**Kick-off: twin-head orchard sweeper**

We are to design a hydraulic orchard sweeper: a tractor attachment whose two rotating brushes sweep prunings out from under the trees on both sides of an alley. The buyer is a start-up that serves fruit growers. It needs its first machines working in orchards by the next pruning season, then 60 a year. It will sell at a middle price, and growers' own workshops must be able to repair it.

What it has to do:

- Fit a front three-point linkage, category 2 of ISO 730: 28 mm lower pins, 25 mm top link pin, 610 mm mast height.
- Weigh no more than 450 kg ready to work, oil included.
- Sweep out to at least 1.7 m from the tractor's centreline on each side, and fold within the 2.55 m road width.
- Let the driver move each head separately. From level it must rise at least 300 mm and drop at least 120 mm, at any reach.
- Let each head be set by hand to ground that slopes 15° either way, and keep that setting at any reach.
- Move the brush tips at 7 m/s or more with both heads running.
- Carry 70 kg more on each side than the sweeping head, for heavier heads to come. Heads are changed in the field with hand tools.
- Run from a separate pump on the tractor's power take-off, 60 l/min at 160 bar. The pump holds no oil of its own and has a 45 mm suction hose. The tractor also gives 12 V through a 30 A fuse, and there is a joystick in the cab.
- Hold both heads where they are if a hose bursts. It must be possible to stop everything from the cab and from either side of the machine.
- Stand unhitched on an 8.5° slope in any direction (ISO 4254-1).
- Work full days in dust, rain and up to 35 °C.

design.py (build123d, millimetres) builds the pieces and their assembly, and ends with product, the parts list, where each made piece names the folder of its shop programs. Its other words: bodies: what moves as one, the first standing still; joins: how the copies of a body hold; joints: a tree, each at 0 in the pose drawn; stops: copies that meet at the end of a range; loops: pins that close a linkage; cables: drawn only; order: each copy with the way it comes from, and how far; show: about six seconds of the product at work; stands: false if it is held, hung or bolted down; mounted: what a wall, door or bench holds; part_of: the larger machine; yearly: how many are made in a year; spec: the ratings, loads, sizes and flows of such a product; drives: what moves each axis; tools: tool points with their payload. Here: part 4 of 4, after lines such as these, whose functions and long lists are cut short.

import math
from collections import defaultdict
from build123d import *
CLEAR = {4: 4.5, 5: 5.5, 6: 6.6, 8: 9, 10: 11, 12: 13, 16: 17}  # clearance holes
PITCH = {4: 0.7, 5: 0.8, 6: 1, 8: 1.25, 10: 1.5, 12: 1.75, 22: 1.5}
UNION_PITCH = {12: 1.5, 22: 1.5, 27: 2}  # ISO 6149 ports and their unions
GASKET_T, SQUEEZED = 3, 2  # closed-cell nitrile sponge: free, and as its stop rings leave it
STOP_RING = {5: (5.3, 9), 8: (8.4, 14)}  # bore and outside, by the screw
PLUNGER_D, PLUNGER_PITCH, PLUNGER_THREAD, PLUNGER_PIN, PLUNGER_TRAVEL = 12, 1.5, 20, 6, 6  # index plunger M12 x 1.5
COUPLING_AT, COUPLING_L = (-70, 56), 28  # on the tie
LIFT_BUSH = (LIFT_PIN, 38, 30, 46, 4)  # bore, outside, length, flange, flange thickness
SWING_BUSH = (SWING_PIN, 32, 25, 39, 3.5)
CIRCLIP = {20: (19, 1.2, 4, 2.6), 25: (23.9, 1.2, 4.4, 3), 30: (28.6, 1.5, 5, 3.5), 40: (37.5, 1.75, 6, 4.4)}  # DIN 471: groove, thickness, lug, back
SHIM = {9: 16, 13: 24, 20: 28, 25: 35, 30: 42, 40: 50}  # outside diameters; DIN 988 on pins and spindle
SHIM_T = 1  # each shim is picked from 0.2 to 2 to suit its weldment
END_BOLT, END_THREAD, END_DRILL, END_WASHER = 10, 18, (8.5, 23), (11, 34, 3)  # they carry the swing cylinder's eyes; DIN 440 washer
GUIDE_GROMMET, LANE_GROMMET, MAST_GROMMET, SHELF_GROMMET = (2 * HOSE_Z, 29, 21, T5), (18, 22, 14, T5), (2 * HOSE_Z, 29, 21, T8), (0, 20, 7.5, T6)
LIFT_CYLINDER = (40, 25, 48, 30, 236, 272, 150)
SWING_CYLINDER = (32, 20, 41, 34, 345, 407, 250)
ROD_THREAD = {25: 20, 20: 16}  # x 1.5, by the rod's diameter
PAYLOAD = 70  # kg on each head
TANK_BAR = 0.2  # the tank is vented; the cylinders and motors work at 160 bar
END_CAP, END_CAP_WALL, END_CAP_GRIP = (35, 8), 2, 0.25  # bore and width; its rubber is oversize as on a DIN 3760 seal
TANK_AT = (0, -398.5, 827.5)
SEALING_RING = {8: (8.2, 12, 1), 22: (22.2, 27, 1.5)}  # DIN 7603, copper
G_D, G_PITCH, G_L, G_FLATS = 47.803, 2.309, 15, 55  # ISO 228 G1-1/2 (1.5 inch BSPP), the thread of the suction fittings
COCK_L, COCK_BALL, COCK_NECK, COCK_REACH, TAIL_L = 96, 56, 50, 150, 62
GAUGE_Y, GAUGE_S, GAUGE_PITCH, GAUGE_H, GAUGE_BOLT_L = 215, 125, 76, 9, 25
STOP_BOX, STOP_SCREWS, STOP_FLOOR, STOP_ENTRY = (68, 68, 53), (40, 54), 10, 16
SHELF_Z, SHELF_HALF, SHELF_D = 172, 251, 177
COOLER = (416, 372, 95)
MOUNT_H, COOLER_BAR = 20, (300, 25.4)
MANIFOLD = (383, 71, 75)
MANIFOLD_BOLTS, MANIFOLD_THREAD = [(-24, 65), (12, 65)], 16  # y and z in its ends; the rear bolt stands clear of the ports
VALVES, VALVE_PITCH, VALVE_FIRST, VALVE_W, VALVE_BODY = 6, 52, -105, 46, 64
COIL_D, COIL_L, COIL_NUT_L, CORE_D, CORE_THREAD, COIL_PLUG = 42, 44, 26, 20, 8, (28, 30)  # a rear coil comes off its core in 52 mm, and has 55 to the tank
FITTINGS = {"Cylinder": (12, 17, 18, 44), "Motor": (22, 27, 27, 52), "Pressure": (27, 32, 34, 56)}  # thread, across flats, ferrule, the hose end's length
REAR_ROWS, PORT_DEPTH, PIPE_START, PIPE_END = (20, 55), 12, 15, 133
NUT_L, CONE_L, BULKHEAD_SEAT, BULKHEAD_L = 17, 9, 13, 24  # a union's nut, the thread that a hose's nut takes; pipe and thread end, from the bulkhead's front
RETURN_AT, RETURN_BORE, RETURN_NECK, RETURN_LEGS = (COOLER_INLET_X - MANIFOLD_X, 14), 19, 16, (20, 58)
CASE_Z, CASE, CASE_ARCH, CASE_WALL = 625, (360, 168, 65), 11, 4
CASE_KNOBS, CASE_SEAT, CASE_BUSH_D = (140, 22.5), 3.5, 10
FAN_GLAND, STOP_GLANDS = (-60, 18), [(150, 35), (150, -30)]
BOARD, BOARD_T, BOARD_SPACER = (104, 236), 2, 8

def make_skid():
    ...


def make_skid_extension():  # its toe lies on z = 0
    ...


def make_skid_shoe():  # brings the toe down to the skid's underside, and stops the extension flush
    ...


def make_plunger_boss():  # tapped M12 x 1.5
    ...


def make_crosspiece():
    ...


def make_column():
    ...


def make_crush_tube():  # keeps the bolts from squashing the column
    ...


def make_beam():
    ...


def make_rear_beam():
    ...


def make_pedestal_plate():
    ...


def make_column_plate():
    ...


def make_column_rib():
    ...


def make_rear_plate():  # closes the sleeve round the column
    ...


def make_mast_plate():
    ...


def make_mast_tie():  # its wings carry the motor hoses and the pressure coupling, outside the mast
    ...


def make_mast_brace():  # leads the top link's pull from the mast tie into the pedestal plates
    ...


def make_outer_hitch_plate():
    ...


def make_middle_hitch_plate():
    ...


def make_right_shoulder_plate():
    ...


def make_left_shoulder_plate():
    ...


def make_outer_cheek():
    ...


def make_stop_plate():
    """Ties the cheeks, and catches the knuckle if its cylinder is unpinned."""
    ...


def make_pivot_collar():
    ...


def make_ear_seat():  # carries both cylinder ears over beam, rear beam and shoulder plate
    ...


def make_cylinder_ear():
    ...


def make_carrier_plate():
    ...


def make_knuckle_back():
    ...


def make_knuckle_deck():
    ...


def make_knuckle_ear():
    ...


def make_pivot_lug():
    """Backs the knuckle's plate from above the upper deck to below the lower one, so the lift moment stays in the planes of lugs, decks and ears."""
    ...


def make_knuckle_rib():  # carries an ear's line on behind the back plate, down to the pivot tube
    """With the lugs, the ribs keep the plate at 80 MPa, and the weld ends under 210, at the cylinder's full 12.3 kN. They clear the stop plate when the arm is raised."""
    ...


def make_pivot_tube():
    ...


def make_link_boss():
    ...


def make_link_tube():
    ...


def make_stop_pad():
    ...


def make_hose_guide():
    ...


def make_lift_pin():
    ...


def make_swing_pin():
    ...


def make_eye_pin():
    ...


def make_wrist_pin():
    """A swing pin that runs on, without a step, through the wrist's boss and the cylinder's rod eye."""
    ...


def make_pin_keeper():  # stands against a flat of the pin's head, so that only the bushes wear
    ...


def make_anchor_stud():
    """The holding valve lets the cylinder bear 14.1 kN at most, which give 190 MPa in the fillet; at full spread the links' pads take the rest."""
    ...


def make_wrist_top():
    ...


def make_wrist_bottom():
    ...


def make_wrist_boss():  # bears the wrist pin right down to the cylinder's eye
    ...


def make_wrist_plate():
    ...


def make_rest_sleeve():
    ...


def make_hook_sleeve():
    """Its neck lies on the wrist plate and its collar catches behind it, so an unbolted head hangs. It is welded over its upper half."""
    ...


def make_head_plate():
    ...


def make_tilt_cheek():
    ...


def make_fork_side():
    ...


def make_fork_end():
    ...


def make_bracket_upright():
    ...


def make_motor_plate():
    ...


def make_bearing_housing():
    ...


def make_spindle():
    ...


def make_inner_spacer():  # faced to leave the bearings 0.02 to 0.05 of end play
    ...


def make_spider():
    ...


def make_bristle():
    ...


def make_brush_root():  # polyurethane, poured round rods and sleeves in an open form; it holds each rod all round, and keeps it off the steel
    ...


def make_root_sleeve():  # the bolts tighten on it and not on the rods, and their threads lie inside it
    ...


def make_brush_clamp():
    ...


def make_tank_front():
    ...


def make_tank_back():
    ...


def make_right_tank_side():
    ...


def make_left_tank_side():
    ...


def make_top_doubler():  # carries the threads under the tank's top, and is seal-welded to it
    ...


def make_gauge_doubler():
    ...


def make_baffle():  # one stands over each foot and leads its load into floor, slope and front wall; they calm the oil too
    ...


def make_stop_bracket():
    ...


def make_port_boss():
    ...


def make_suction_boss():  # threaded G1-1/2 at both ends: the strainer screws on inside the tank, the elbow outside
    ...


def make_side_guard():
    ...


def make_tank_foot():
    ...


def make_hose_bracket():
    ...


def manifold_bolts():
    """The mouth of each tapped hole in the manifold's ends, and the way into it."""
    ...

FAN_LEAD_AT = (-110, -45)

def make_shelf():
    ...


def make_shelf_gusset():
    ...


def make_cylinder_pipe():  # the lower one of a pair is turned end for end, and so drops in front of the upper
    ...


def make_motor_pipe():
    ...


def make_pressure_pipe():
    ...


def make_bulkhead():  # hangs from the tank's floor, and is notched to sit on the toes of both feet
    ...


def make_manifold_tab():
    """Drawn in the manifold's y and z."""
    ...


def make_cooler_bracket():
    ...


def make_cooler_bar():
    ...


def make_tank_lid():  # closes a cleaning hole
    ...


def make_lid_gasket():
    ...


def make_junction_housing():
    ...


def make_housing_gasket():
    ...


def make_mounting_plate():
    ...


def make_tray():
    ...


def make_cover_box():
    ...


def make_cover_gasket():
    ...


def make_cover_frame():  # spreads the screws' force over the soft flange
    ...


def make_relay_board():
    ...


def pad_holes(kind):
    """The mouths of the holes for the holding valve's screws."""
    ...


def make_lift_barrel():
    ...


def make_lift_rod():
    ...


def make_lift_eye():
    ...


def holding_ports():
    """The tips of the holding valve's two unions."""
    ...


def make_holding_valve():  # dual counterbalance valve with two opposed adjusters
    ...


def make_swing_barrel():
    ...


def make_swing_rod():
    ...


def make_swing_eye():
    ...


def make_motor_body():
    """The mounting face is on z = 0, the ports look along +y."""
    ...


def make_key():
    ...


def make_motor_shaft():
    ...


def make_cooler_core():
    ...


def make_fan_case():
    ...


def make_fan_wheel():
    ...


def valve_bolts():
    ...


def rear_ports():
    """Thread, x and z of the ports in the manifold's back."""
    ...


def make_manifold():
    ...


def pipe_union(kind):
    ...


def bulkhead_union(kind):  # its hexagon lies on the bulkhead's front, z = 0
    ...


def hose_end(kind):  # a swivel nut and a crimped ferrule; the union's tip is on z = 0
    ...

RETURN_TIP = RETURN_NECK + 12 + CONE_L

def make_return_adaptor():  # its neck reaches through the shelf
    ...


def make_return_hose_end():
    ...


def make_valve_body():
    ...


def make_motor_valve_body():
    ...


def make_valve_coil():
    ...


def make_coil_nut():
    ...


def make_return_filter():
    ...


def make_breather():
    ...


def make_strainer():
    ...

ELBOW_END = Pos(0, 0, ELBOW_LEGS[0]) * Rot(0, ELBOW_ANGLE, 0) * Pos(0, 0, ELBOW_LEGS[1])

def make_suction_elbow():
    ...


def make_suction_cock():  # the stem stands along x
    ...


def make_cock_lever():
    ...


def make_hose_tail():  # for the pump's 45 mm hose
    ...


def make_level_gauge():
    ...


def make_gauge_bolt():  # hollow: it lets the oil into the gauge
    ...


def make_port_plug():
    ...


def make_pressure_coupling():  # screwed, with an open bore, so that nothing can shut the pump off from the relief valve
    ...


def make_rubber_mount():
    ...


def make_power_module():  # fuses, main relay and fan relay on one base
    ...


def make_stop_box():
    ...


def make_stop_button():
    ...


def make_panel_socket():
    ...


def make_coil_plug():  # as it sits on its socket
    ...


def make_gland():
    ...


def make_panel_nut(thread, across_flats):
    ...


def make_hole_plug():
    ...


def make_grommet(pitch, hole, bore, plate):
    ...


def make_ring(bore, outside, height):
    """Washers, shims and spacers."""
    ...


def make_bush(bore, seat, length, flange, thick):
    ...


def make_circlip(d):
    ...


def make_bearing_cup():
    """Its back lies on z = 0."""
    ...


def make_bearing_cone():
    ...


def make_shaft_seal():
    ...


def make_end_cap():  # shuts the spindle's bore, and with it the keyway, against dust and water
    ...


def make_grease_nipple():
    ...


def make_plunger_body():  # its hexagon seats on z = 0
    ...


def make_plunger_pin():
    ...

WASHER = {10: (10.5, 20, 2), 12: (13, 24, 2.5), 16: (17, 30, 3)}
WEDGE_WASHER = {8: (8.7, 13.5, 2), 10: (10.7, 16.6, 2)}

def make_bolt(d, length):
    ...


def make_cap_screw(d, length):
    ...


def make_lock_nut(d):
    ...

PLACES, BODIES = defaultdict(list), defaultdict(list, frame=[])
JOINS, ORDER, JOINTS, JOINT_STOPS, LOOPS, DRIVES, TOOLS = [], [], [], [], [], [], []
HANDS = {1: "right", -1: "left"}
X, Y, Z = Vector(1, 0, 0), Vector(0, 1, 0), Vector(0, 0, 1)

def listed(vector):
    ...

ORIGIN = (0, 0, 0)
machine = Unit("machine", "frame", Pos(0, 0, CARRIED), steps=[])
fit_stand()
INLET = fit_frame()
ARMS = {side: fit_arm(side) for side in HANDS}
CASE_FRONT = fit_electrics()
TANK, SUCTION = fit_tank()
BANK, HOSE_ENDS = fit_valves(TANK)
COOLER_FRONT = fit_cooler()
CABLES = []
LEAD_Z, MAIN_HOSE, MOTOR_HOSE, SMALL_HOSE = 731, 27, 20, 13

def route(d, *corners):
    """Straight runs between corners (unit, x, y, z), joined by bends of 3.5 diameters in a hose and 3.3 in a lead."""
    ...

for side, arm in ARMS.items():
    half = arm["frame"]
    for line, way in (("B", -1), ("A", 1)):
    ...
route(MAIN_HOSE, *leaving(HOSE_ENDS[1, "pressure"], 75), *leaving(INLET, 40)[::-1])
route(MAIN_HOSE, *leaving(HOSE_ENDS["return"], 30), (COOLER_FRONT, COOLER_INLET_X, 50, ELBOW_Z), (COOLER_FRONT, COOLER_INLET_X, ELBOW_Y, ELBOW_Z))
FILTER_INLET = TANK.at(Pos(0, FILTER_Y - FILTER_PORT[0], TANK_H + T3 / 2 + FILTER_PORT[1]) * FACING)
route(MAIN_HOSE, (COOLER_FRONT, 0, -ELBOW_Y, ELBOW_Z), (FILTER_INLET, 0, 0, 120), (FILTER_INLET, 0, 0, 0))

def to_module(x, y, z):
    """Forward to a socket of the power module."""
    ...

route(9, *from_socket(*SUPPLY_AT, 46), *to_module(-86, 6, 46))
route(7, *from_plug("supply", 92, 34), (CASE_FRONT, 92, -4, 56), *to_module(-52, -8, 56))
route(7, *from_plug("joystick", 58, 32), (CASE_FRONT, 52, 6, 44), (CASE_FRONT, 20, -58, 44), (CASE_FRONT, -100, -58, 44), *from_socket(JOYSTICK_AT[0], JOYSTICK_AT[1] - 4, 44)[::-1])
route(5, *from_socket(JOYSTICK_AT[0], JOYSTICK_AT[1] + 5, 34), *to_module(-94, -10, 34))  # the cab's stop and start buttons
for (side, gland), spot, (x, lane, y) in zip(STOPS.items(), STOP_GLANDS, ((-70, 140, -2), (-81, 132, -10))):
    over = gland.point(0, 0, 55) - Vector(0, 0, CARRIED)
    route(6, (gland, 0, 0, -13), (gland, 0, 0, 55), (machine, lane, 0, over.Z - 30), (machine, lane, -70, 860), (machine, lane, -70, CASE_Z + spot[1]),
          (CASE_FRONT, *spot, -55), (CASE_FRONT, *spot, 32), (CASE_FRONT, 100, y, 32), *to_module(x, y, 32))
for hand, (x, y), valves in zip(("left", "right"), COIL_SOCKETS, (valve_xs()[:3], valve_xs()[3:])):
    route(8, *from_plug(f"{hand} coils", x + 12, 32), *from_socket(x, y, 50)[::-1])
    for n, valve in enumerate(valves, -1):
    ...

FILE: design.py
route(7, *to_module(FAN_GLAND[0], 8, 85)[::-1], (CASE_FRONT, *FAN_GLAND, 20), (CASE_FRONT, *FAN_GLAND, -60), (CASE_FRONT, FAN_GLAND[0], LEAD_Z - CASE_Z, -60),
      (machine, FAN_LEAD_AT[0], TANK_AT[1] + FAN_LEAD_AT[1], LEAD_Z), (TANK, *FAN_LEAD_AT, SHELF_Z + 60), (COOLER_FRONT, FAN_LEAD_AT[0], 130, -COOLER[2] - 40), (COOLER_FRONT, FAN_LEAD_AT[0], 150, -COOLER[2]))

# ---------------------------------------------------------------- parts list

S355, GREEN, DARK, BLUE = "structural steel S355", "#4fa34a paint", "#333333 paint", "#1c62e0 paint"
MADE = [
    (S355, GREEN, "Skid, Skid extension, Skid shoe, Plunger boss, Crosspiece, Column, Crush tube, Beam, Rear beam, Pedestal plate, Column plate, Column rib, Rear plate, Mast plate, Mast tie, Mast brace, Carrier plate, Right shoulder plate, Left shoulder plate, "
                  "Middle hitch plate, Outer hitch plate, Outer cheek, Stop plate, Pivot collar, Ear seat, Cylinder ear, Pin keeper, Knuckle back, Knuckle deck, Knuckle ear, Knuckle rib, Pivot lug, Pivot tube, Anchor stud, "
                  "Link tube, Link boss, Stop pad, Hose guide"),
    ("mild steel S235", GREEN, "Tank front, Tank back, Right tank side, Left tank side, Top doubler, Gauge doubler, Baffle, Port boss, Suction boss, Side guard, Tank foot, Hose bracket, Stop bracket, Shelf, Shelf gusset, "
                               "Manifold tab, Bulkhead, Cooler bracket, Cooler bar, Tank lid"),
    (S355, DARK, "Wrist plate, Wrist top, Wrist bottom, Wrist boss, Rest sleeve, Head plate, Hook sleeve, Tilt cheek, Fork side, Fork end, Bracket upright, Motor plate"),
    (S355, "black paint", "Spider, Brush clamp"),
    ("alloy steel 42CrMo4", "zinc steel", "Lift pin, Swing pin, Wrist pin, Eye pin"),
    ("alloy steel 42CrMo4", "blackened steel", "Spindle"),
    ("steel C45", "blackened steel", "Bearing housing, Inner spacer"),
    ("mild steel S235", "zinc steel", "Cylinder pipe, Motor pipe, Pressure pipe"),
    (S355, "zinc steel", "Root sleeve"),
    ("mild steel S235", "#a9abb0 paint", "Mounting plate, Tray"),
    ("PA6", "white plastic", "Bristle"),
    ("HDPE", "#a9abb0 plastic", "Junction housing"),
    ("HDPE", "#333333 plastic", "Cover box"),
    ("mild steel S235", DARK, "Cover frame"),
    ("foam", "black rubber", "Lid gasket, Housing gasket, Cover gasket"),
    ("FR4", "green plastic", "Relay board"),
]
PIECES = {name: {"folder": name.lower().replace(" ", "_"), "material": material, "finish": finish} for material, finish, names in MADE for name in names.split(", ")}
PIECES["Wrist keeper"] = {**PIECES["Pin keeper"], "finish": DARK}


def thread(male, d, start, end, x=0, y=0, pitch=None):
    return {"male": male, "d": d, "pitch": pitch or PITCH.get(d, 1.5), "from": [x, y, start], "to": [x, y, end]}


def thread_along(male, d, start, way, length, pitch=1.5):
    return {"male": male, "d": d, "pitch": pitch, "from": listed(Vector(start)), "to": listed(Vector(start) + way * length)}


def rod_thread(male, sizes):
    start = sizes[4] - sizes[5] + 3
    return {"male": male, "d": ROD_THREAD[sizes[1]], "pitch": 1.5, "from": [start, 0, 0], "to": [start + 14, 0, 0]}


def union_thread(male, kind, start, way, length):
    d = FITTINGS[kind][0]
    return thread_along(male, d, start, way, length, UNION_PITCH[d])


def pad_threads(kind):
    return [thread_along(False, 5, spot, Y, 10.5, PITCH[5]) for spot in pad_holes(kind)]


def buy(sold_as, material, *parts):
    """Each part of a bought unit is (name, finish, grams, threads...)."""
    for name, finish, grams, *threads in parts:
        PIECES[name] = {"bought": sold_as, "material": material, "finish": finish, "grams": grams, **({"threads": threads} if threads else {})}


STANDARDS = {"Bolt": "ISO4017", "Cap screw": "ISO4762", "Lock nut": "ISO7040", "Washer": "ISO7089"}
for name in PLACES:
    kind, _, size = name.rpartition(" ")
    if kind in STANDARDS:
        PIECES[name] = {"bought": f"{STANDARDS[kind]} {size}"}
for d, grams in ((20, 1.3), (25, 1.8), (30, 3.2), (40, 6)):
    buy(f"shaft circlip DIN 471 {d} x {CIRCLIP[d][1]}, groove {CIRCLIP[d][0]} x {CIRCLIP[d][1] + 0.1:g}", "spring steel", (f"Circlip {d}", "blackened steel", grams))
for d, grams in ((20, 2.4), (25, 3.7), (30, 5.3), (40, 5.5)):
    buy(f"shim ring {d} x {SHIM[d]} x {SHIM_T}, steel, DIN 988", "steel", (f"Shim {d}", "steel", grams))
for d, grams in ((9, 1.1), (13, 2.5)):
    buy(f"shim washer {d} x {SHIM[d]} x {SHIM_T}, steel", "steel", (f"Shim {d}", "zinc steel", grams))
for size, grams in ((SWING_BUSH, 61), (LIFT_BUSH, 100)):
    buy("flanged sintered bush {} x {} x {}, flange {} x {}".format(*size), "sintered bronze", (f"Bush {size[0]}", "bronze", grams))
buy("large washer DIN 440 {} x {} x {}, steel".format(*END_WASHER), "steel", ("End washer", "zinc steel", 19))
buy("taper roller bearing 32908, 40 x 62 x 15", "bearing steel 100Cr6", ("Bearing cup", "steel", 50), ("Bearing cone", "steel", 110))
buy("rotary shaft seal 48 x 62 x 8, type A, nbr", "rubber NBR", ("Shaft seal", "black rubber", 25))
buy("gearbox end cap {} x {}, nbr on a steel insert".format(*END_CAP), "rubber NBR", ("End cap", "black rubber", 9))
buy("stainless index plunger M12x1.5, pin 6, travel 6, no rest position", "stainless steel 303",
    ("Plunger body", "steel", 16, thread(True, PLUNGER_D, -1, -PLUNGER_THREAD, pitch=PLUNGER_PITCH)), ("Plunger pin", "black plastic", 16))
buy("cone-type grease nipple M6 x 1", "steel", ("Grease nipple", "zinc steel", 3, thread(True, 6, 0, -5.5)))
buy("double-acting hydraulic cylinder 40/25 x 150, 160 bar, short build 272 between pins, with valve pad", "steel",
    ("Lift barrel", DARK, 1600, *pad_threads("Lift")),
    ("Lift rod", "chrome", 900, rod_thread(True, LIFT_CYLINDER)), ("Lift eye", DARK, 600, rod_thread(False, LIFT_CYLINDER)))
buy("dual counterbalance valve, 25 l/min, 210 bar, set to 175, but to 98 on a lift cylinder's bore side, flanged, with two unions M12 x 1.5", "steel",
    ("Holding valve", "zinc steel", 450, *[union_thread(True, "Cylinder", tip, -Z, CONE_L + 2) for tip in holding_ports()]))
buy("double-acting hydraulic cylinder 32/20 x 250, 160 bar, 407 between pins, bushed eyes 25 mm, with valve pad", "steel",
    ("Swing barrel", DARK, 1700, *pad_threads("Swing")), ("Swing rod", "chrome", 800, rod_thread(True, SWING_CYLINDER)), ("Swing eye", DARK, 300, rod_thread(False, SWING_CYLINDER)))
buy("orbital hydraulic motor 160 cm3, 314 Nm at 138 bar, SAE A flange, 25 mm keyed shaft, high-pressure shaft seal", "cast iron",
    ("Motor body", BLUE, 5500), ("Motor shaft", "steel", 900), ("Motor key", "steel", 13))
buy("six-station NG6 manifold, 60 l/min, 210 bar, with relief valve, load-sensing bypass compensator, six flow regulators, a metering orifice in each cylinder port, port reliefs to tank with make-up checks for the motors, and 98 bar port reliefs to tank for lowering the lifts", "aluminium",
    ("Manifold", "aluminium", 5600, *[thread_along(False, 8, mouth, way, MANIFOLD_THREAD, PITCH[8]) for mouth, way in manifold_bolts()], *[thread(False, 5, 0, 12, *spot) for spot in valve_bolts()],
     *[thread_along(False, d, (x, MANIFOLD[1] / 2, z), -Y, PORT_DEPTH + 2, UNION_PITCH[d]) for d, x, z in rear_ports()], union_thread(False, "Pressure", (*RETURN_AT, MANIFOLD[2]), -Z, PORT_DEPTH + 2)))
for kind, inch, bore, grams in (("Cylinder", "1/4", 6, (35, 50, 7, 45)), ("Motor", "5/8", 12, (115, 150, 14, 150)), ("Pressure", "3/4", 19, (165, 220, 18, 250))):
    size = "M{} x {}".format(FITTINGS[kind][0], UNION_PITCH[FITTINGS[kind][0]])
    buy(f"straight stud union {size} for {inch} inch pipe, with seal, cutting ring and nut, 315 bar", "steel", (f"{kind} union", "zinc steel", grams[0], union_thread(True, kind, ORIGIN, -Z, PORT_DEPTH)))
    buy(f"straight bulkhead union {size} for {inch} inch pipe, with cutting ring and nut, 315 bar", "steel", (f"{kind} bulkhead union", "zinc steel", grams[1], union_thread(True, kind, ORIGIN, Z, BULKHEAD_L)))
    buy(f"bulkhead nut {size}", "steel", (f"{kind} bulkhead nut", "zinc steel", grams[2], union_thread(False, kind, ORIGIN, Z, 6)))
    buy(f"crimped hose end DN{bore} with swivel nut {size} and sealing cone, 215 bar", "steel", (f"{kind} hose end", "zinc steel", grams[3], union_thread(False, kind, ORIGIN, -Z, CONE_L)))
buy("long straight stud adaptor M27 x 2, 19 mm bore, with seal", "steel",
    ("Return adaptor", "zinc steel", 140, union_thread(True, "Pressure", ORIGIN, -Z, PORT_DEPTH), union_thread(True, "Pressure", Z * RETURN_TIP, -Z, CONE_L + 2)))
buy("crimped 45 degree hose end DN19 with swivel nut M27 x 2 and sealing cone", "steel", ("Return hose end", "zinc steel", 260, union_thread(False, "Pressure", ORIGIN, -Z, CONE_L)))
CORE_THREADS = [thread_along(True, CORE_D, (0, way * (VALVE_BODY / 2 + COIL_L), -VALVE_W / 2), Y * way, CORE_THREAD, 1) for way in (-1, 1)]
buy("4/3 directional valve NG6, 60 l/min, A and B open to T when centred, without coils", "cast iron", ("Valve body", BLUE, 800, *CORE_THREADS))
buy("4/2 directional valve NG6, 60 l/min, one solenoid, A and B open to T at rest, without coil", "cast iron", ("Motor valve body", BLUE, 720, CORE_THREADS[0]))
buy("solenoid coil 12 V 30 W with keyed plug", "steel", ("Valve coil", "#9a9ca0 paint", 300))
buy("coil nut M20 x 1, with a cap over the hand pin", "PA6", ("Coil nut", "black plastic", 25, thread(False, CORE_D, 0, CORE_THREAD + 2, pitch=1)))
buy("air-oil cooler 60 l/min with fan motor 12 V 120 W, thermostat, G3/4 ports and built-in 0.2 MPa bypass valve", "aluminium",
    ("Cooler core", DARK, 8000), ("Fan case", "#3d3d3d paint", 3000), ("Fan wheel", "black plastic", 700))
buy("rubber buffer mount 25 x 20 M6, stud 18 mm and tapped hole", "rubber NR", ("Rubber mount", "black rubber", 25, thread(True, 6, 0, -18), thread(False, 6, MOUNT_H, MOUNT_H - 6)))
buy("tank-top return filter 60 l/min, G3/4, 25 micron, with bypass, screw cap and flange seal", "aluminium", ("Return filter", "black plastic", 700))
buy("filler breather M22 x 1.5, 10 micron, with its seal", "PA6", ("Breather", "black plastic", 50, thread(True, 22, 0, -11)))
buy("in-tank suction strainer, 1.5 inch BSPP female, 100 l/min, 125 micron, 700 cm2 of pleated mesh, with 0.2 bar bypass", "steel", ("Strainer", "zinc steel", 380, thread_along(False, G_D, ORIGIN, -Z, G_L, G_PITCH)))
buy("45 degree swivel elbow, 1.5 inch BSPP female and male", "steel",
    ("Suction elbow", "zinc steel", 480, thread_along(False, G_D, ORIGIN, Z, G_L, G_PITCH), thread_along(True, G_D, ELBOW_END.position, Plane(ELBOW_END).z_dir, G_L, G_PITCH)))
buy("suction-line ball cock for mineral oil, 1.5 inch BSPP female both ends, DN 40, with lever", "brass",
    ("Suction cock", "nickel", 750, *[thread_along(False, G_D, Z * z, way, G_L + 2, G_PITCH) for z, way in ((0, Z), (COCK_L, -Z))]), ("Cock lever", "red paint", 300))
buy("hose tail, 1.5 inch BSPP male, for 45 mm hose", "brass", ("Hose tail", "brass", 320, thread_along(True, G_D, ORIGIN, -Z, G_L, G_PITCH)))
buy("two-part polyurethane casting resin, 90 Shore A, unpigmented", "polyurethane", ("Brush root", "white plastic", 94))
buy("oil level gauge, 76 mm centres, with its seals", "PA6", ("Level gauge", "clear", 25))
buy("hollow screw M10 x 25 for a level gauge, with its seal", "steel", ("Gauge bolt", "zinc steel", 23, thread(True, 10, -GAUGE_H, -GAUGE_BOLT_L)))
for d, grams in ((8, 0.5), (22, 2.5)):
    buy("flat sealing ring DIN 7603 {} x {} x {}, copper".format(d, *SEALING_RING[d][1:]), "copper", (f"Sealing ring {d}", "copper", grams))
for d, grams in ((8, 1.3), (10, 2)):
    buy("wedge-locking washer pair {} x {} x {}".format(*WEDGE_WASHER[d]), "steel", (f"Wedge washer M{d}", "zinc steel", grams))
buy("screw plug DIN908 M22x1.5, steel, hexagon socket 10", "steel", ("Port plug", GREEN, 51, thread(True, 22, -2.25, -14)))
buy("straight bulkhead union M27 x 2, sealing cones at both ends, 315 bar", "steel", ("Pressure coupling", "zinc steel", 190, union_thread(True, "Pressure", ORIGIN, -Z, COUPLING_L)))
buy("nylon cable gland M20 x 1.5 for 6 to 10 mm, IP68", "PA6", ("Cable gland", "black plastic", 10, thread(True, 20, 0, -11)))
buy("emergency stop station 68 x 68, 40 mm head, twist release, 2 NC, IP65", "ABS",
    ("Stop box", "yellow plastic", 111, thread_along(False, 20, (0, -STOP_BOX[1] / 2, STOP_ENTRY), Y, 14)), ("Stop button", "red plastic", 28))
buy("keyed panel socket M24, 3 poles, 12 V 40 A, IP67", "PA6", ("Supply socket", "black plastic", 30, thread(True, 24, 0, -14)))
buy("keyed panel socket M24, 19 poles, 12 V 5 A, IP67", "PA6", ("Joystick socket", "black plastic", 30, thread(True, 24, 0, -14)))
buy("keyed panel socket M24, 12 poles, 12 V 5 A, IP67", "PA6", ("Coil socket", "black plastic", 30, thread(True, 24, 0, -14), thread(True, 28, 10, 22)))

buy("keyed plug, 12 poles, 12 V 5 A, IP67, with coupling ring and potted cord grip", "PA6", ("Coil plug", "black plastic", 25, thread(False, 28, 12, 22)))
for name, d in (("Gland nut", 20), ("Socket nut", 24)):
    buy(f"panel nut M{d} x 1.5, nylon", "PA6", (name, "black plastic", 2, thread(False, d, 0, 6)))
buy("fuse and relay module 12 V: 30 A main fuse, self-holding 40 A main relay with start input, 20 A board fuse, 15 A fan fuse and relay, 2 A fuse for stop loop and thermostat", "PA6", ("Power module", "black plastic", 380))
SPACERS = {"Board spacer": (4.3, 8, BOARD_SPACER), "Housing spacer": (CLEAR[6], 14, CASE[2] + SQUEEZED - CASE_SEAT), "Housing bush": (CLEAR[6], CASE_BUSH_D, CASE_SEAT),
           **{f"Stop ring M{d}": (*ring, SQUEEZED) for d, ring in STOP_RING.items()}}
for name, (bore, outside, length) in SPACERS.items():
    buy(f"aluminium spacer {bore} x {outside} x {length}", "aluminium", (name, "aluminium", round(2.7e-3 * math.pi / 4 * (outside ** 2 - bore ** 2) * length, 1)))
for name in PIECES:
    if "circlip" in name.lower():
        PIECES[name]["flexible"] = True
for name, sold_as, grams in (("Guide grommet", "oval 29 x 55, for two 20 mm hoses", 7), ("Lane grommet", "oval 22 x 40, for two 13 mm hoses", 5),
                             ("Mast grommet", "oval 29 x 55, for two 20 mm hoses in 8 mm plate", 10), ("Shelf grommet", "20 mm, for a 7 mm lead", 3)):
    buy(f"open rubber grommet, {sold_as}", "rubber NBR", (name, "black rubber", grams))
buy("liquid-tight hole plug 25 mm, flat head 30, panel 1 to 4", "PA6", ("Hole plug", "#333333 plastic", 3))


def copies(name, piece):
    return [place * piece for place in PLACES[name]]


if __name__ == "__main__":
    assembly = Compound(children=[
        *copies("Crosspiece", make_crosspiece()),  # Crosspiece
        *copies("Skid", make_skid()),  # Skid
        *copies("Skid extension", make_skid_extension()),  # Skid extension
        *copies("Skid shoe", make_skid_shoe()),  # Skid shoe
        *copies("Plunger boss", make_plunger_boss()),  # Plunger boss
        *copies("Plunger body", make_plunger_body()),  # Plunger body
        *copies("Plunger pin", make_plunger_pin()),  # Plunger pin
        *copies("Column", make_column()),  # Column
        *copies("Crush tube", make_crush_tube()),  # Crush tube
        *copies("Beam", make_beam()),  # Beam
        *copies("Pedestal plate", make_pedestal_plate()),  # Pedestal plate
        *copies("Column plate", make_column_plate()),  # Column plate
        *copies("Column rib", make_column_rib()),  # Column rib
        *copies("Rear beam", make_rear_beam()),  # Rear beam
        *copies("Right shoulder plate", make_right_shoulder_plate()),  # Right shoulder plate
        *copies("Middle hitch plate", make_middle_hitch_plate()),  # Middle hitch plate
        *copies("Outer hitch plate", make_outer_hitch_plate()),  # Outer hitch plate
        *copies("Outer cheek", make_outer_cheek()),  # Outer cheek
        *copies("Stop plate", make_stop_plate()),  # Stop plate
        *copies("Pivot collar", make_pivot_collar()),  # Pivot collar
        *copies("Ear seat", make_ear_seat()),  # Ear seat
        *copies("Cylinder ear", make_cylinder_ear()),  # Cylinder ear
        *copies("Pin keeper", make_pin_keeper()),  # Pin keeper
        *copies("Left shoulder plate", make_left_shoulder_plate()),  # Left shoulder plate
        *copies("Rear plate", make_rear_plate()),  # Rear plate
        *copies("Mast plate", make_mast_plate()),  # Mast plate
        *copies("Mast tie", make_mast_tie()),  # Mast tie
        *copies("Mast brace", make_mast_brace()),  # Mast brace
        *copies("Carrier plate", make_carrier_plate()),  # Carrier plate
        *copies("Mast grommet", make_grommet(*MAST_GROMMET)),  # Mast grommet
        *copies("Pressure coupling", make_pressure_coupling()),  # Pressure coupling
        *copies("Knuckle back", make_knuckle_back()),  # Knuckle back
        *copies("Knuckle deck", make_knuckle_deck()),  # Knuckle deck
        *copies("Anchor stud", make_anchor_stud()),  # Anchor stud
        *copies("Knuckle ear", make_knuckle_ear()),  # Knuckle ear
        *copies("Pivot lug", make_pivot_lug()),  # Pivot lug
        *copies("Knuckle rib", make_knuckle_rib()),  # Knuckle rib
        *copies("Pivot tube", make_pivot_tube()),  # Pivot tube
        *copies("Bush 30", make_bush(*LIFT_BUSH)),  # Bush 30
        *copies("Grease nipple", make_grease_nipple()),  # Grease nipple
        *copies("Lift pin", make_lift_pin()),  # Lift pin
        *copies("Lift barrel", make_lift_barrel()),  # Lift barrel
        *copies("Lift rod", make_lift_rod()),  # Lift rod
        *copies("Lift eye", make_lift_eye()),  # Lift eye
        *copies("Holding valve", make_holding_valve()),  # Holding valve
        *copies("Eye pin", make_eye_pin()),  # Eye pin
        *copies("Link tube", make_link_tube()),  # Link tube
        *copies("Link boss", make_link_boss()),  # Link boss
        *copies("Stop pad", make_stop_pad()),  # Stop pad
        *copies("Bush 25", make_bush(*SWING_BUSH)),  # Bush 25
        *copies("Hose guide", make_hose_guide()),  # Hose guide
        *copies("Guide grommet", make_grommet(*GUIDE_GROMMET)),  # Guide grommet
        *copies("Swing pin", make_swing_pin()),  # Swing pin
        *copies("Wrist plate", make_wrist_plate()),  # Wrist plate
        *copies("Wrist top", make_wrist_top()),  # Wrist top
        *copies("Wrist bottom", make_wrist_bottom()),  # Wrist bottom
        *copies("Wrist boss", make_wrist_boss()),  # Wrist boss
        *copies("Wrist keeper", make_pin_keeper()),  # Wrist keeper
        *copies("Rest sleeve", make_rest_sleeve()),  # Rest sleeve
        *copies("Wrist pin", make_wrist_pin()),  # Wrist pin
        *copies("Swing barrel", make_swing_barrel()),  # Swing barrel
        *copies("Swing rod", make_swing_rod()),  # Swing rod
        *copies("Swing eye", make_swing_eye()),  # Swing eye
        *copies("End washer", make_ring(*END_WASHER)),  # End washer
        *copies("Head plate", make_head_plate()),  # Head plate
        *copies("Hook sleeve", make_hook_sleeve()),  # Hook sleeve
        *copies("Tilt cheek", make_tilt_cheek()),  # Tilt cheek
        *copies("Fork end", make_fork_end()),  # Fork end
        *copies("Fork side", make_fork_side()),  # Fork side
        *copies("Bracket upright", make_bracket_upright()),  # Bracket upright
        *copies("Motor plate", make_motor_plate()),  # Motor plate
        *copies("Bearing housing", make_bearing_housing()),  # Bearing housing
        *copies("Bearing cup", make_bearing_cup()),  # Bearing cup
        *copies("Bearing cone", make_bearing_cone()),  # Bearing cone
        *copies("Inner spacer", make_inner_spacer()),  # Inner spacer
        *copies("Shaft seal", make_shaft_seal()),  # Shaft seal
        *copies("Spindle", make_spindle()),  # Spindle
        *copies("End cap", make_end_cap()),  # End cap
        *copies("Motor body", make_motor_body()),  # Motor body
        *copies("Motor shaft", make_motor_shaft()),  # Motor shaft
        *copies("Motor key", make_key()),  # Motor key
        *copies("Wedge washer M10", make_ring(*WEDGE_WASHER[10])),  # Wedge washer M10
        *copies("Spider", make_spider()),  # Spider
        *copies("Bristle", make_bristle()),  # Bristle
        *copies("Brush root", make_brush_root()),  # Brush root
        *copies("Root sleeve", make_root_sleeve()),  # Root sleeve
        *copies("Brush clamp", make_brush_clamp()),  # Brush clamp
        *copies("Junction housing", make_junction_housing()),  # Junction housing
        *copies("Cable gland", make_gland()),  # Cable gland
        *copies("Gland nut", make_panel_nut(20, 26)),  # Gland nut
        *copies("Coil socket", make_panel_socket()),  # Coil socket
        *copies("Supply socket", make_panel_socket()),  # Supply socket
        *copies("Socket nut", make_panel_nut(24, 30)),  # Socket nut
        *copies("Joystick socket", make_panel_socket()),  # Joystick socket
        *copies("Coil plug", make_coil_plug()),  # Coil plug
        *copies("Housing bush", make_ring(*SPACERS["Housing bush"])),  # Housing bush
        *copies("Housing spacer", make_ring(*SPACERS["Housing spacer"])),  # Housing spacer
        *copies("Housing gasket", make_housing_gasket()),  # Housing gasket
        *copies("Mounting plate", make_mounting_plate()),  # Mounting plate
        *copies("Tray", make_tray()),  # Tray
        *copies("Board spacer", make_ring(*SPACERS["Board spacer"])),  # Board spacer
        *copies("Relay board", make_relay_board()),  # Relay board
        *copies("Power module", make_power_module()),  # Power module
        *copies("Cover gasket", make_cover_gasket()),  # Cover gasket
        *copies("Stop ring M5", make_ring(*SPACERS["Stop ring M5"])),  # Stop ring M5
        *copies("Cover box", make_cover_box()),  # Cover box
        *copies("Cover frame", make_cover_frame()),  # Cover frame
        *copies("Hole plug", make_hole_plug()),  # Hole plug
        *copies("Tank front", make_tank_front()),  # Tank front
        *copies("Top doubler", make_top_doubler()),  # Top doubler
        *copies("Tank back", make_tank_back()),  # Tank back
        *copies("Baffle", make_baffle()),  # Baffle
        *copies("Suction boss", make_suction_boss()),  # Suction boss
        *copies("Right tank side", make_right_tank_side()),  # Right tank side
        *copies("Port boss", make_port_boss()),  # Port boss
        *copies("Side guard", make_side_guard()),  # Side guard
        *copies("Gauge doubler", make_gauge_doubler()),  # Gauge doubler
        *copies("Left tank side", make_left_tank_side()),  # Left tank side
        *copies("Shelf", make_shelf()),  # Shelf
        *copies("Tank foot", make_tank_foot()),  # Tank foot
        *copies("Hose bracket", make_hose_bracket()),  # Hose bracket
        *copies("Stop bracket", make_stop_bracket()),  # Stop bracket
        *copies("Stop box", make_stop_box()),  # Stop box
        *copies("Stop button", make_stop_button()),  # Stop button
        *copies("Shelf gusset", make_shelf_gusset()),  # Shelf gusset
        *copies("Cooler bracket", make_cooler_bracket()),  # Cooler bracket
        *copies("Manifold tab", make_manifold_tab()),  # Manifold tab
        *copies("Bulkhead", make_bulkhead()),  # Bulkhead
        *copies("Cooler bar", make_cooler_bar()),  # Cooler bar
        *copies("Lane grommet", make_grommet(*LANE_GROMMET)),  # Lane grommet
        *copies("Shelf grommet", make_grommet(*SHELF_GROMMET)),  # Shelf grommet
        *copies("Sealing ring 22", make_ring(*SEALING_RING[22])),  # Sealing ring 22
        *copies("Port plug", make_port_plug()),  # Port plug
        *copies("Strainer", make_strainer()),  # Strainer
        *copies("Suction elbow", make_suction_elbow()),  # Suction elbow
        *copies("Suction cock", make_suction_cock()),  # Suction cock
        *copies("Cock lever", make_cock_lever()),  # Cock lever
        *copies("Hose tail", make_hose_tail()),  # Hose tail
        *copies("Level gauge", make_level_gauge()),  # Level gauge
        *copies("Gauge bolt", make_gauge_bolt()),  # Gauge bolt
        *copies("Lid gasket", make_lid_gasket()),  # Lid gasket
        *copies("Stop ring M8", make_ring(*SPACERS["Stop ring M8"])),  # Stop ring M8
        *copies("Tank lid", make_tank_lid()),  # Tank lid
        *copies("Return filter", make_return_filter()),  # Return filter
        *copies("Breather", make_breather()),  # Breather
        *copies("Sealing ring 8", make_ring(*SEALING_RING[8])),  # Sealing ring 8
        *copies("Manifold", make_manifold()),  # Manifold
        *copies("Valve body", make_valve_body()),  # Valve body
        *copies("Motor valve body", make_motor_valve_body()),  # Motor valve body
        *copies("Valve coil", make_valve_coil()),  # Valve coil
        *copies("Coil nut", make_coil_nut()),  # Coil nut
        *copies("Cylinder union", pipe_union("Cylinder")),  # Cylinder union
        *copies("Cylinder pipe", make_cylinder_pipe()),  # Cylinder pipe
        *copies("Cylinder bulkhead union", bulkhead_union("Cylinder")),  # Cylinder bulkhead union
        *copies("Cylinder bulkhead nut", make_panel_nut(*FITTINGS["Cylinder"][:2])),  # Cylinder bulkhead nut
        *copies("Cylinder hose end", hose_end("Cylinder")),  # Cylinder hose end
        *copies("Motor union", pipe_union("Motor")),  # Motor union
        *copies("Motor pipe", make_motor_pipe()),  # Motor pipe
        *copies("Motor bulkhead union", bulkhead_union("Motor")),  # Motor bulkhead union
        *copies("Motor bulkhead nut", make_panel_nut(*FITTINGS["Motor"][:2])),  # Motor bulkhead nut
        *copies("Motor hose end", hose_end("Motor")),  # Motor hose end
        *copies("Pressure union", pipe_union("Pressure")),  # Pressure union
        *copies("Pressure pipe", make_pressure_pipe()),  # Pressure pipe
        *copies("Pressure bulkhead union", bulkhead_union("Pressure")),  # Pressure bulkhead union
        *copies("Pressure bulkhead nut", make_panel_nut(*FITTINGS["Pressure"][:2])),  # Pressure bulkhead nut
        *copies("Pressure hose end", hose_end("Pressure")),  # Pressure hose end
        *copies("Return adaptor", make_return_adaptor()),  # Return adaptor
        *copies("Return hose end", make_return_hose_end()),  # Return hose end
        *copies("Wedge washer M8", make_ring(*WEDGE_WASHER[8])),  # Wedge washer M8
        *copies("Rubber mount", make_rubber_mount()),  # Rubber mount
        *copies("Cooler core", make_cooler_core()),  # Cooler core
        *copies("Fan case", make_fan_case()),  # Fan case
        *copies("Fan wheel", make_fan_wheel()),  # Fan wheel
        *copies("Bolt M10x20", make_bolt(10, 20)),  # Bolt M10x20
        *copies("Bolt M10x25", make_bolt(10, 25)),  # Bolt M10x25
        *copies("Bolt M12x35", make_bolt(12, 35)),  # Bolt M12x35
        *copies("Bolt M12x45", make_bolt(12, 45)),  # Bolt M12x45
        *copies("Bolt M16x140", make_bolt(16, 140)),  # Bolt M16x140
        *copies("Bolt M8x20", make_bolt(8, 20)),  # Bolt M8x20
        *copies("Bolt M8x55", make_bolt(8, 55)),  # Bolt M8x55
        *copies("Cap screw M12x50", make_cap_screw(12, 50)),  # Cap screw M12x50
        *copies("Cap screw M4x16", make_cap_screw(4, 16)),  # Cap screw M4x16
        *copies("Cap screw M5x16", make_cap_screw(5, 16)),  # Cap screw M5x16
        *copies("Cap screw M5x35", make_cap_screw(5, 35)),  # Cap screw M5x35
        *copies("Cap screw M5x55", make_cap_screw(5, 55)),  # Cap screw M5x55
        *copies("Cap screw M6x100", make_cap_screw(6, 100)),  # Cap screw M6x100
        *copies("Cap screw M6x80", make_cap_screw(6, 80)),  # Cap screw M6x80
        *copies("Circlip 20", make_circlip(20)),  # Circlip 20
        *copies("Circlip 25", make_circlip(25)),  # Circlip 25
        *copies("Circlip 30", make_circlip(30)),  # Circlip 30
        *copies("Circlip 40", make_circlip(40)),  # Circlip 40
        *copies("Lock nut M12", make_lock_nut(12)),  # Lock nut M12
        *copies("Lock nut M16", make_lock_nut(16)),  # Lock nut M16
        *copies("Lock nut M6", make_lock_nut(6)),  # Lock nut M6
        *copies("Lock nut M8", make_lock_nut(8)),  # Lock nut M8
        *copies("Shim 9", make_ring(9, SHIM[9], SHIM_T)),  # Shim 9
        *copies("Shim 13", make_ring(13, SHIM[13], SHIM_T)),  # Shim 13
        *copies("Shim 20", make_ring(20, SHIM[20], SHIM_T)),  # Shim 20
        *copies("Shim 25", make_ring(25, SHIM[25], SHIM_T)),  # Shim 25
        *copies("Shim 30", make_ring(30, SHIM[30], SHIM_T)),  # Shim 30
        *copies("Shim 40", make_ring(40, SHIM[40], SHIM_T)),  # Shim 40
        *copies("Washer M12", make_ring(*WASHER[12])),  # Washer M12
        *copies("Washer M16", make_ring(*WASHER[16])),  # Washer M16
    ])


def both(**moves):
    return {f"{hand} {joint}": value for hand in HANDS.values() for joint, value in moves.items()}


product = {
    "name": "Twin-arm hydraulic orchard sweeper",
    "yearly": 60,
    "part_of": "tractor",
    # It is parked on its skids with both extensions drawn out and locked, and the arms raised at any swing; the lowest rods may then bend on the ground.
    "stands": False,  # it works on the tractor's hitch
    "mounted": [f"{name}-{n}" for name in ("Middle hitch plate", "Outer hitch plate") for n in (1, 2)],  # the top link holds the mast as well
    "pieces": PIECES,
    "bodies": dict(BODIES),
    "joins": JOINS,
    "joints": JOINTS,
    "stops": JOINT_STOPS,
    "loops": LOOPS,
    "drives": DRIVES,
    "tools": TOOLS,
    # 12 V rail: tractor battery, 30 A, at the supply socket (9 mm lead) to the power module's main fuse and 40 A main relay; 26 A at most in work.
    #   Stop loop, behind its own 2 A fuse in the main relay's coil circuit: the cab's stop button (joystick socket, 5 mm lead) and the button on each side of the tank (6 mm leads),
    #   2 NC each, in series. It drops all coils, the spools go to rest and the bypass compensator unloads the pump. The relay holds itself: only the cab's start button brings it back.
    #   Relay board: 20 A fuse after the main relay; joystick socket (feed behind a 1 A fuse, ground, 10 inputs; five more poles are stop loop and start).
    #   Ten valve coils, 2.5 A each, six at once. Each valve has a 4 A blade fuse on the board, ahead of its relays, 6 A tracks, 5 A socket pins and 2 x 0.75 mm2 lead.
    #   An 8 mm lead runs from the board to each coil socket, and from there a lead to each coil.
    #   Fan motor, 10 A: 15 A fuse and relay in the power module, switched by the cooler's thermostat; its lead plugs into the back of the cooler.
    # Oil: 60 l/min at 160 bar. The pump draws through strainer and cock (38 mm bore), and feeds the coupling beside the mast. At unhitching it is pulled off the power take-off
    #   and stays on its two hoses, so no line is opened; the cock is shut to change pump or hose. Pump, its hoses and the cab's joystick are sold apart and left out
    #   Valves 1 to 6: left swing, left rotor, right rotor, left lift, right swing, right lift. DN6 hoses to the cylinders, DN12 to the motors, DN19 for pressure and return.
    #   Pressure-compensated regulators give each motor 24 l/min. Those of the cylinders meter each way by an orifice of its own: lift 1.8 l/min up and 3 down, swing 2 out and 1.2 in.
    #   The bypass compensator holds the pump over the highest load, so all six work at once.
    #   At rest every spool opens its lines to the tank: the rotors coast, no leakage builds up pressure, and the counterbalance valve on each cylinder holds it both ways,
    #   on the road and if a hose bursts. Each motor line has a 175 bar relief and a make-up check, and each line that lowers a lift has a 98 bar relief. The motors' own check valves drain their cases to the return.
    #   An overloaded arm yields over its counterbalance valve, at 175 bar, until its links shut on their pads. There is no break-back: the driver swings it clear of trunks.
    #   The oil returns through cooler and filter; cold oil goes round each by its bypass. There are no encoders.
    #   The motor hoses slide in their guides: what the shoulder takes up as the arm folds, the loop at the wrist gives. The swing hoses sag under the beam for their slack.
    # The hoses' ends at motors, cooler and filter, and the leads' plugs at the fan and inside the boxes, are not drawn
    "cables": CABLES,
    "order": ORDER + machine.steps,
    "show": [
        {"move": {**both(rotor=540, swing=0, lift=0), "fan": 1080}, "seconds": 1.2, "steady": True},
        {"move": {**both(rotor=1080, swing=-70, lift=0), "fan": 2160}, "seconds": 1.6, "steady": True},
        {"move": {**both(rotor=1440, swing=-70, lift=26), "fan": 3240}, "seconds": 1.2, "steady": True},
        {"move": {**both(rotor=1800, swing=0, lift=26), "fan": 4320}, "seconds": 1.4, "steady": True},
        {"move": {**both(rotor=2160, swing=0, lift=0), "fan": 5400}, "seconds": 1.2, "steady": True},
    ],
    "spec": {
        "grams": 295000,
        "volts": 12,
        "watts": 310,
        "loads": [{"on": "Motor plate-1", "newtons": round(9.81 * PAYLOAD), "way": [0, 0, -1]}, *[{"in": name, "bar": TANK_BAR} for name in ("Tank front-1", "Tank lid-1", "Tank lid-2")]],
        "flows": [{"of": "hydraulic oil", "bar": TANK_BAR, "in": listed(FILTER_INLET.point(0, 0, -4)), "out": listed(SUCTION.point(0, 0, TAIL_L - 2)), "bore": RETURN_BORE,
                   "open": {"suction cock": 0}, "shut": {"suction cock": 90}}],
    },
}
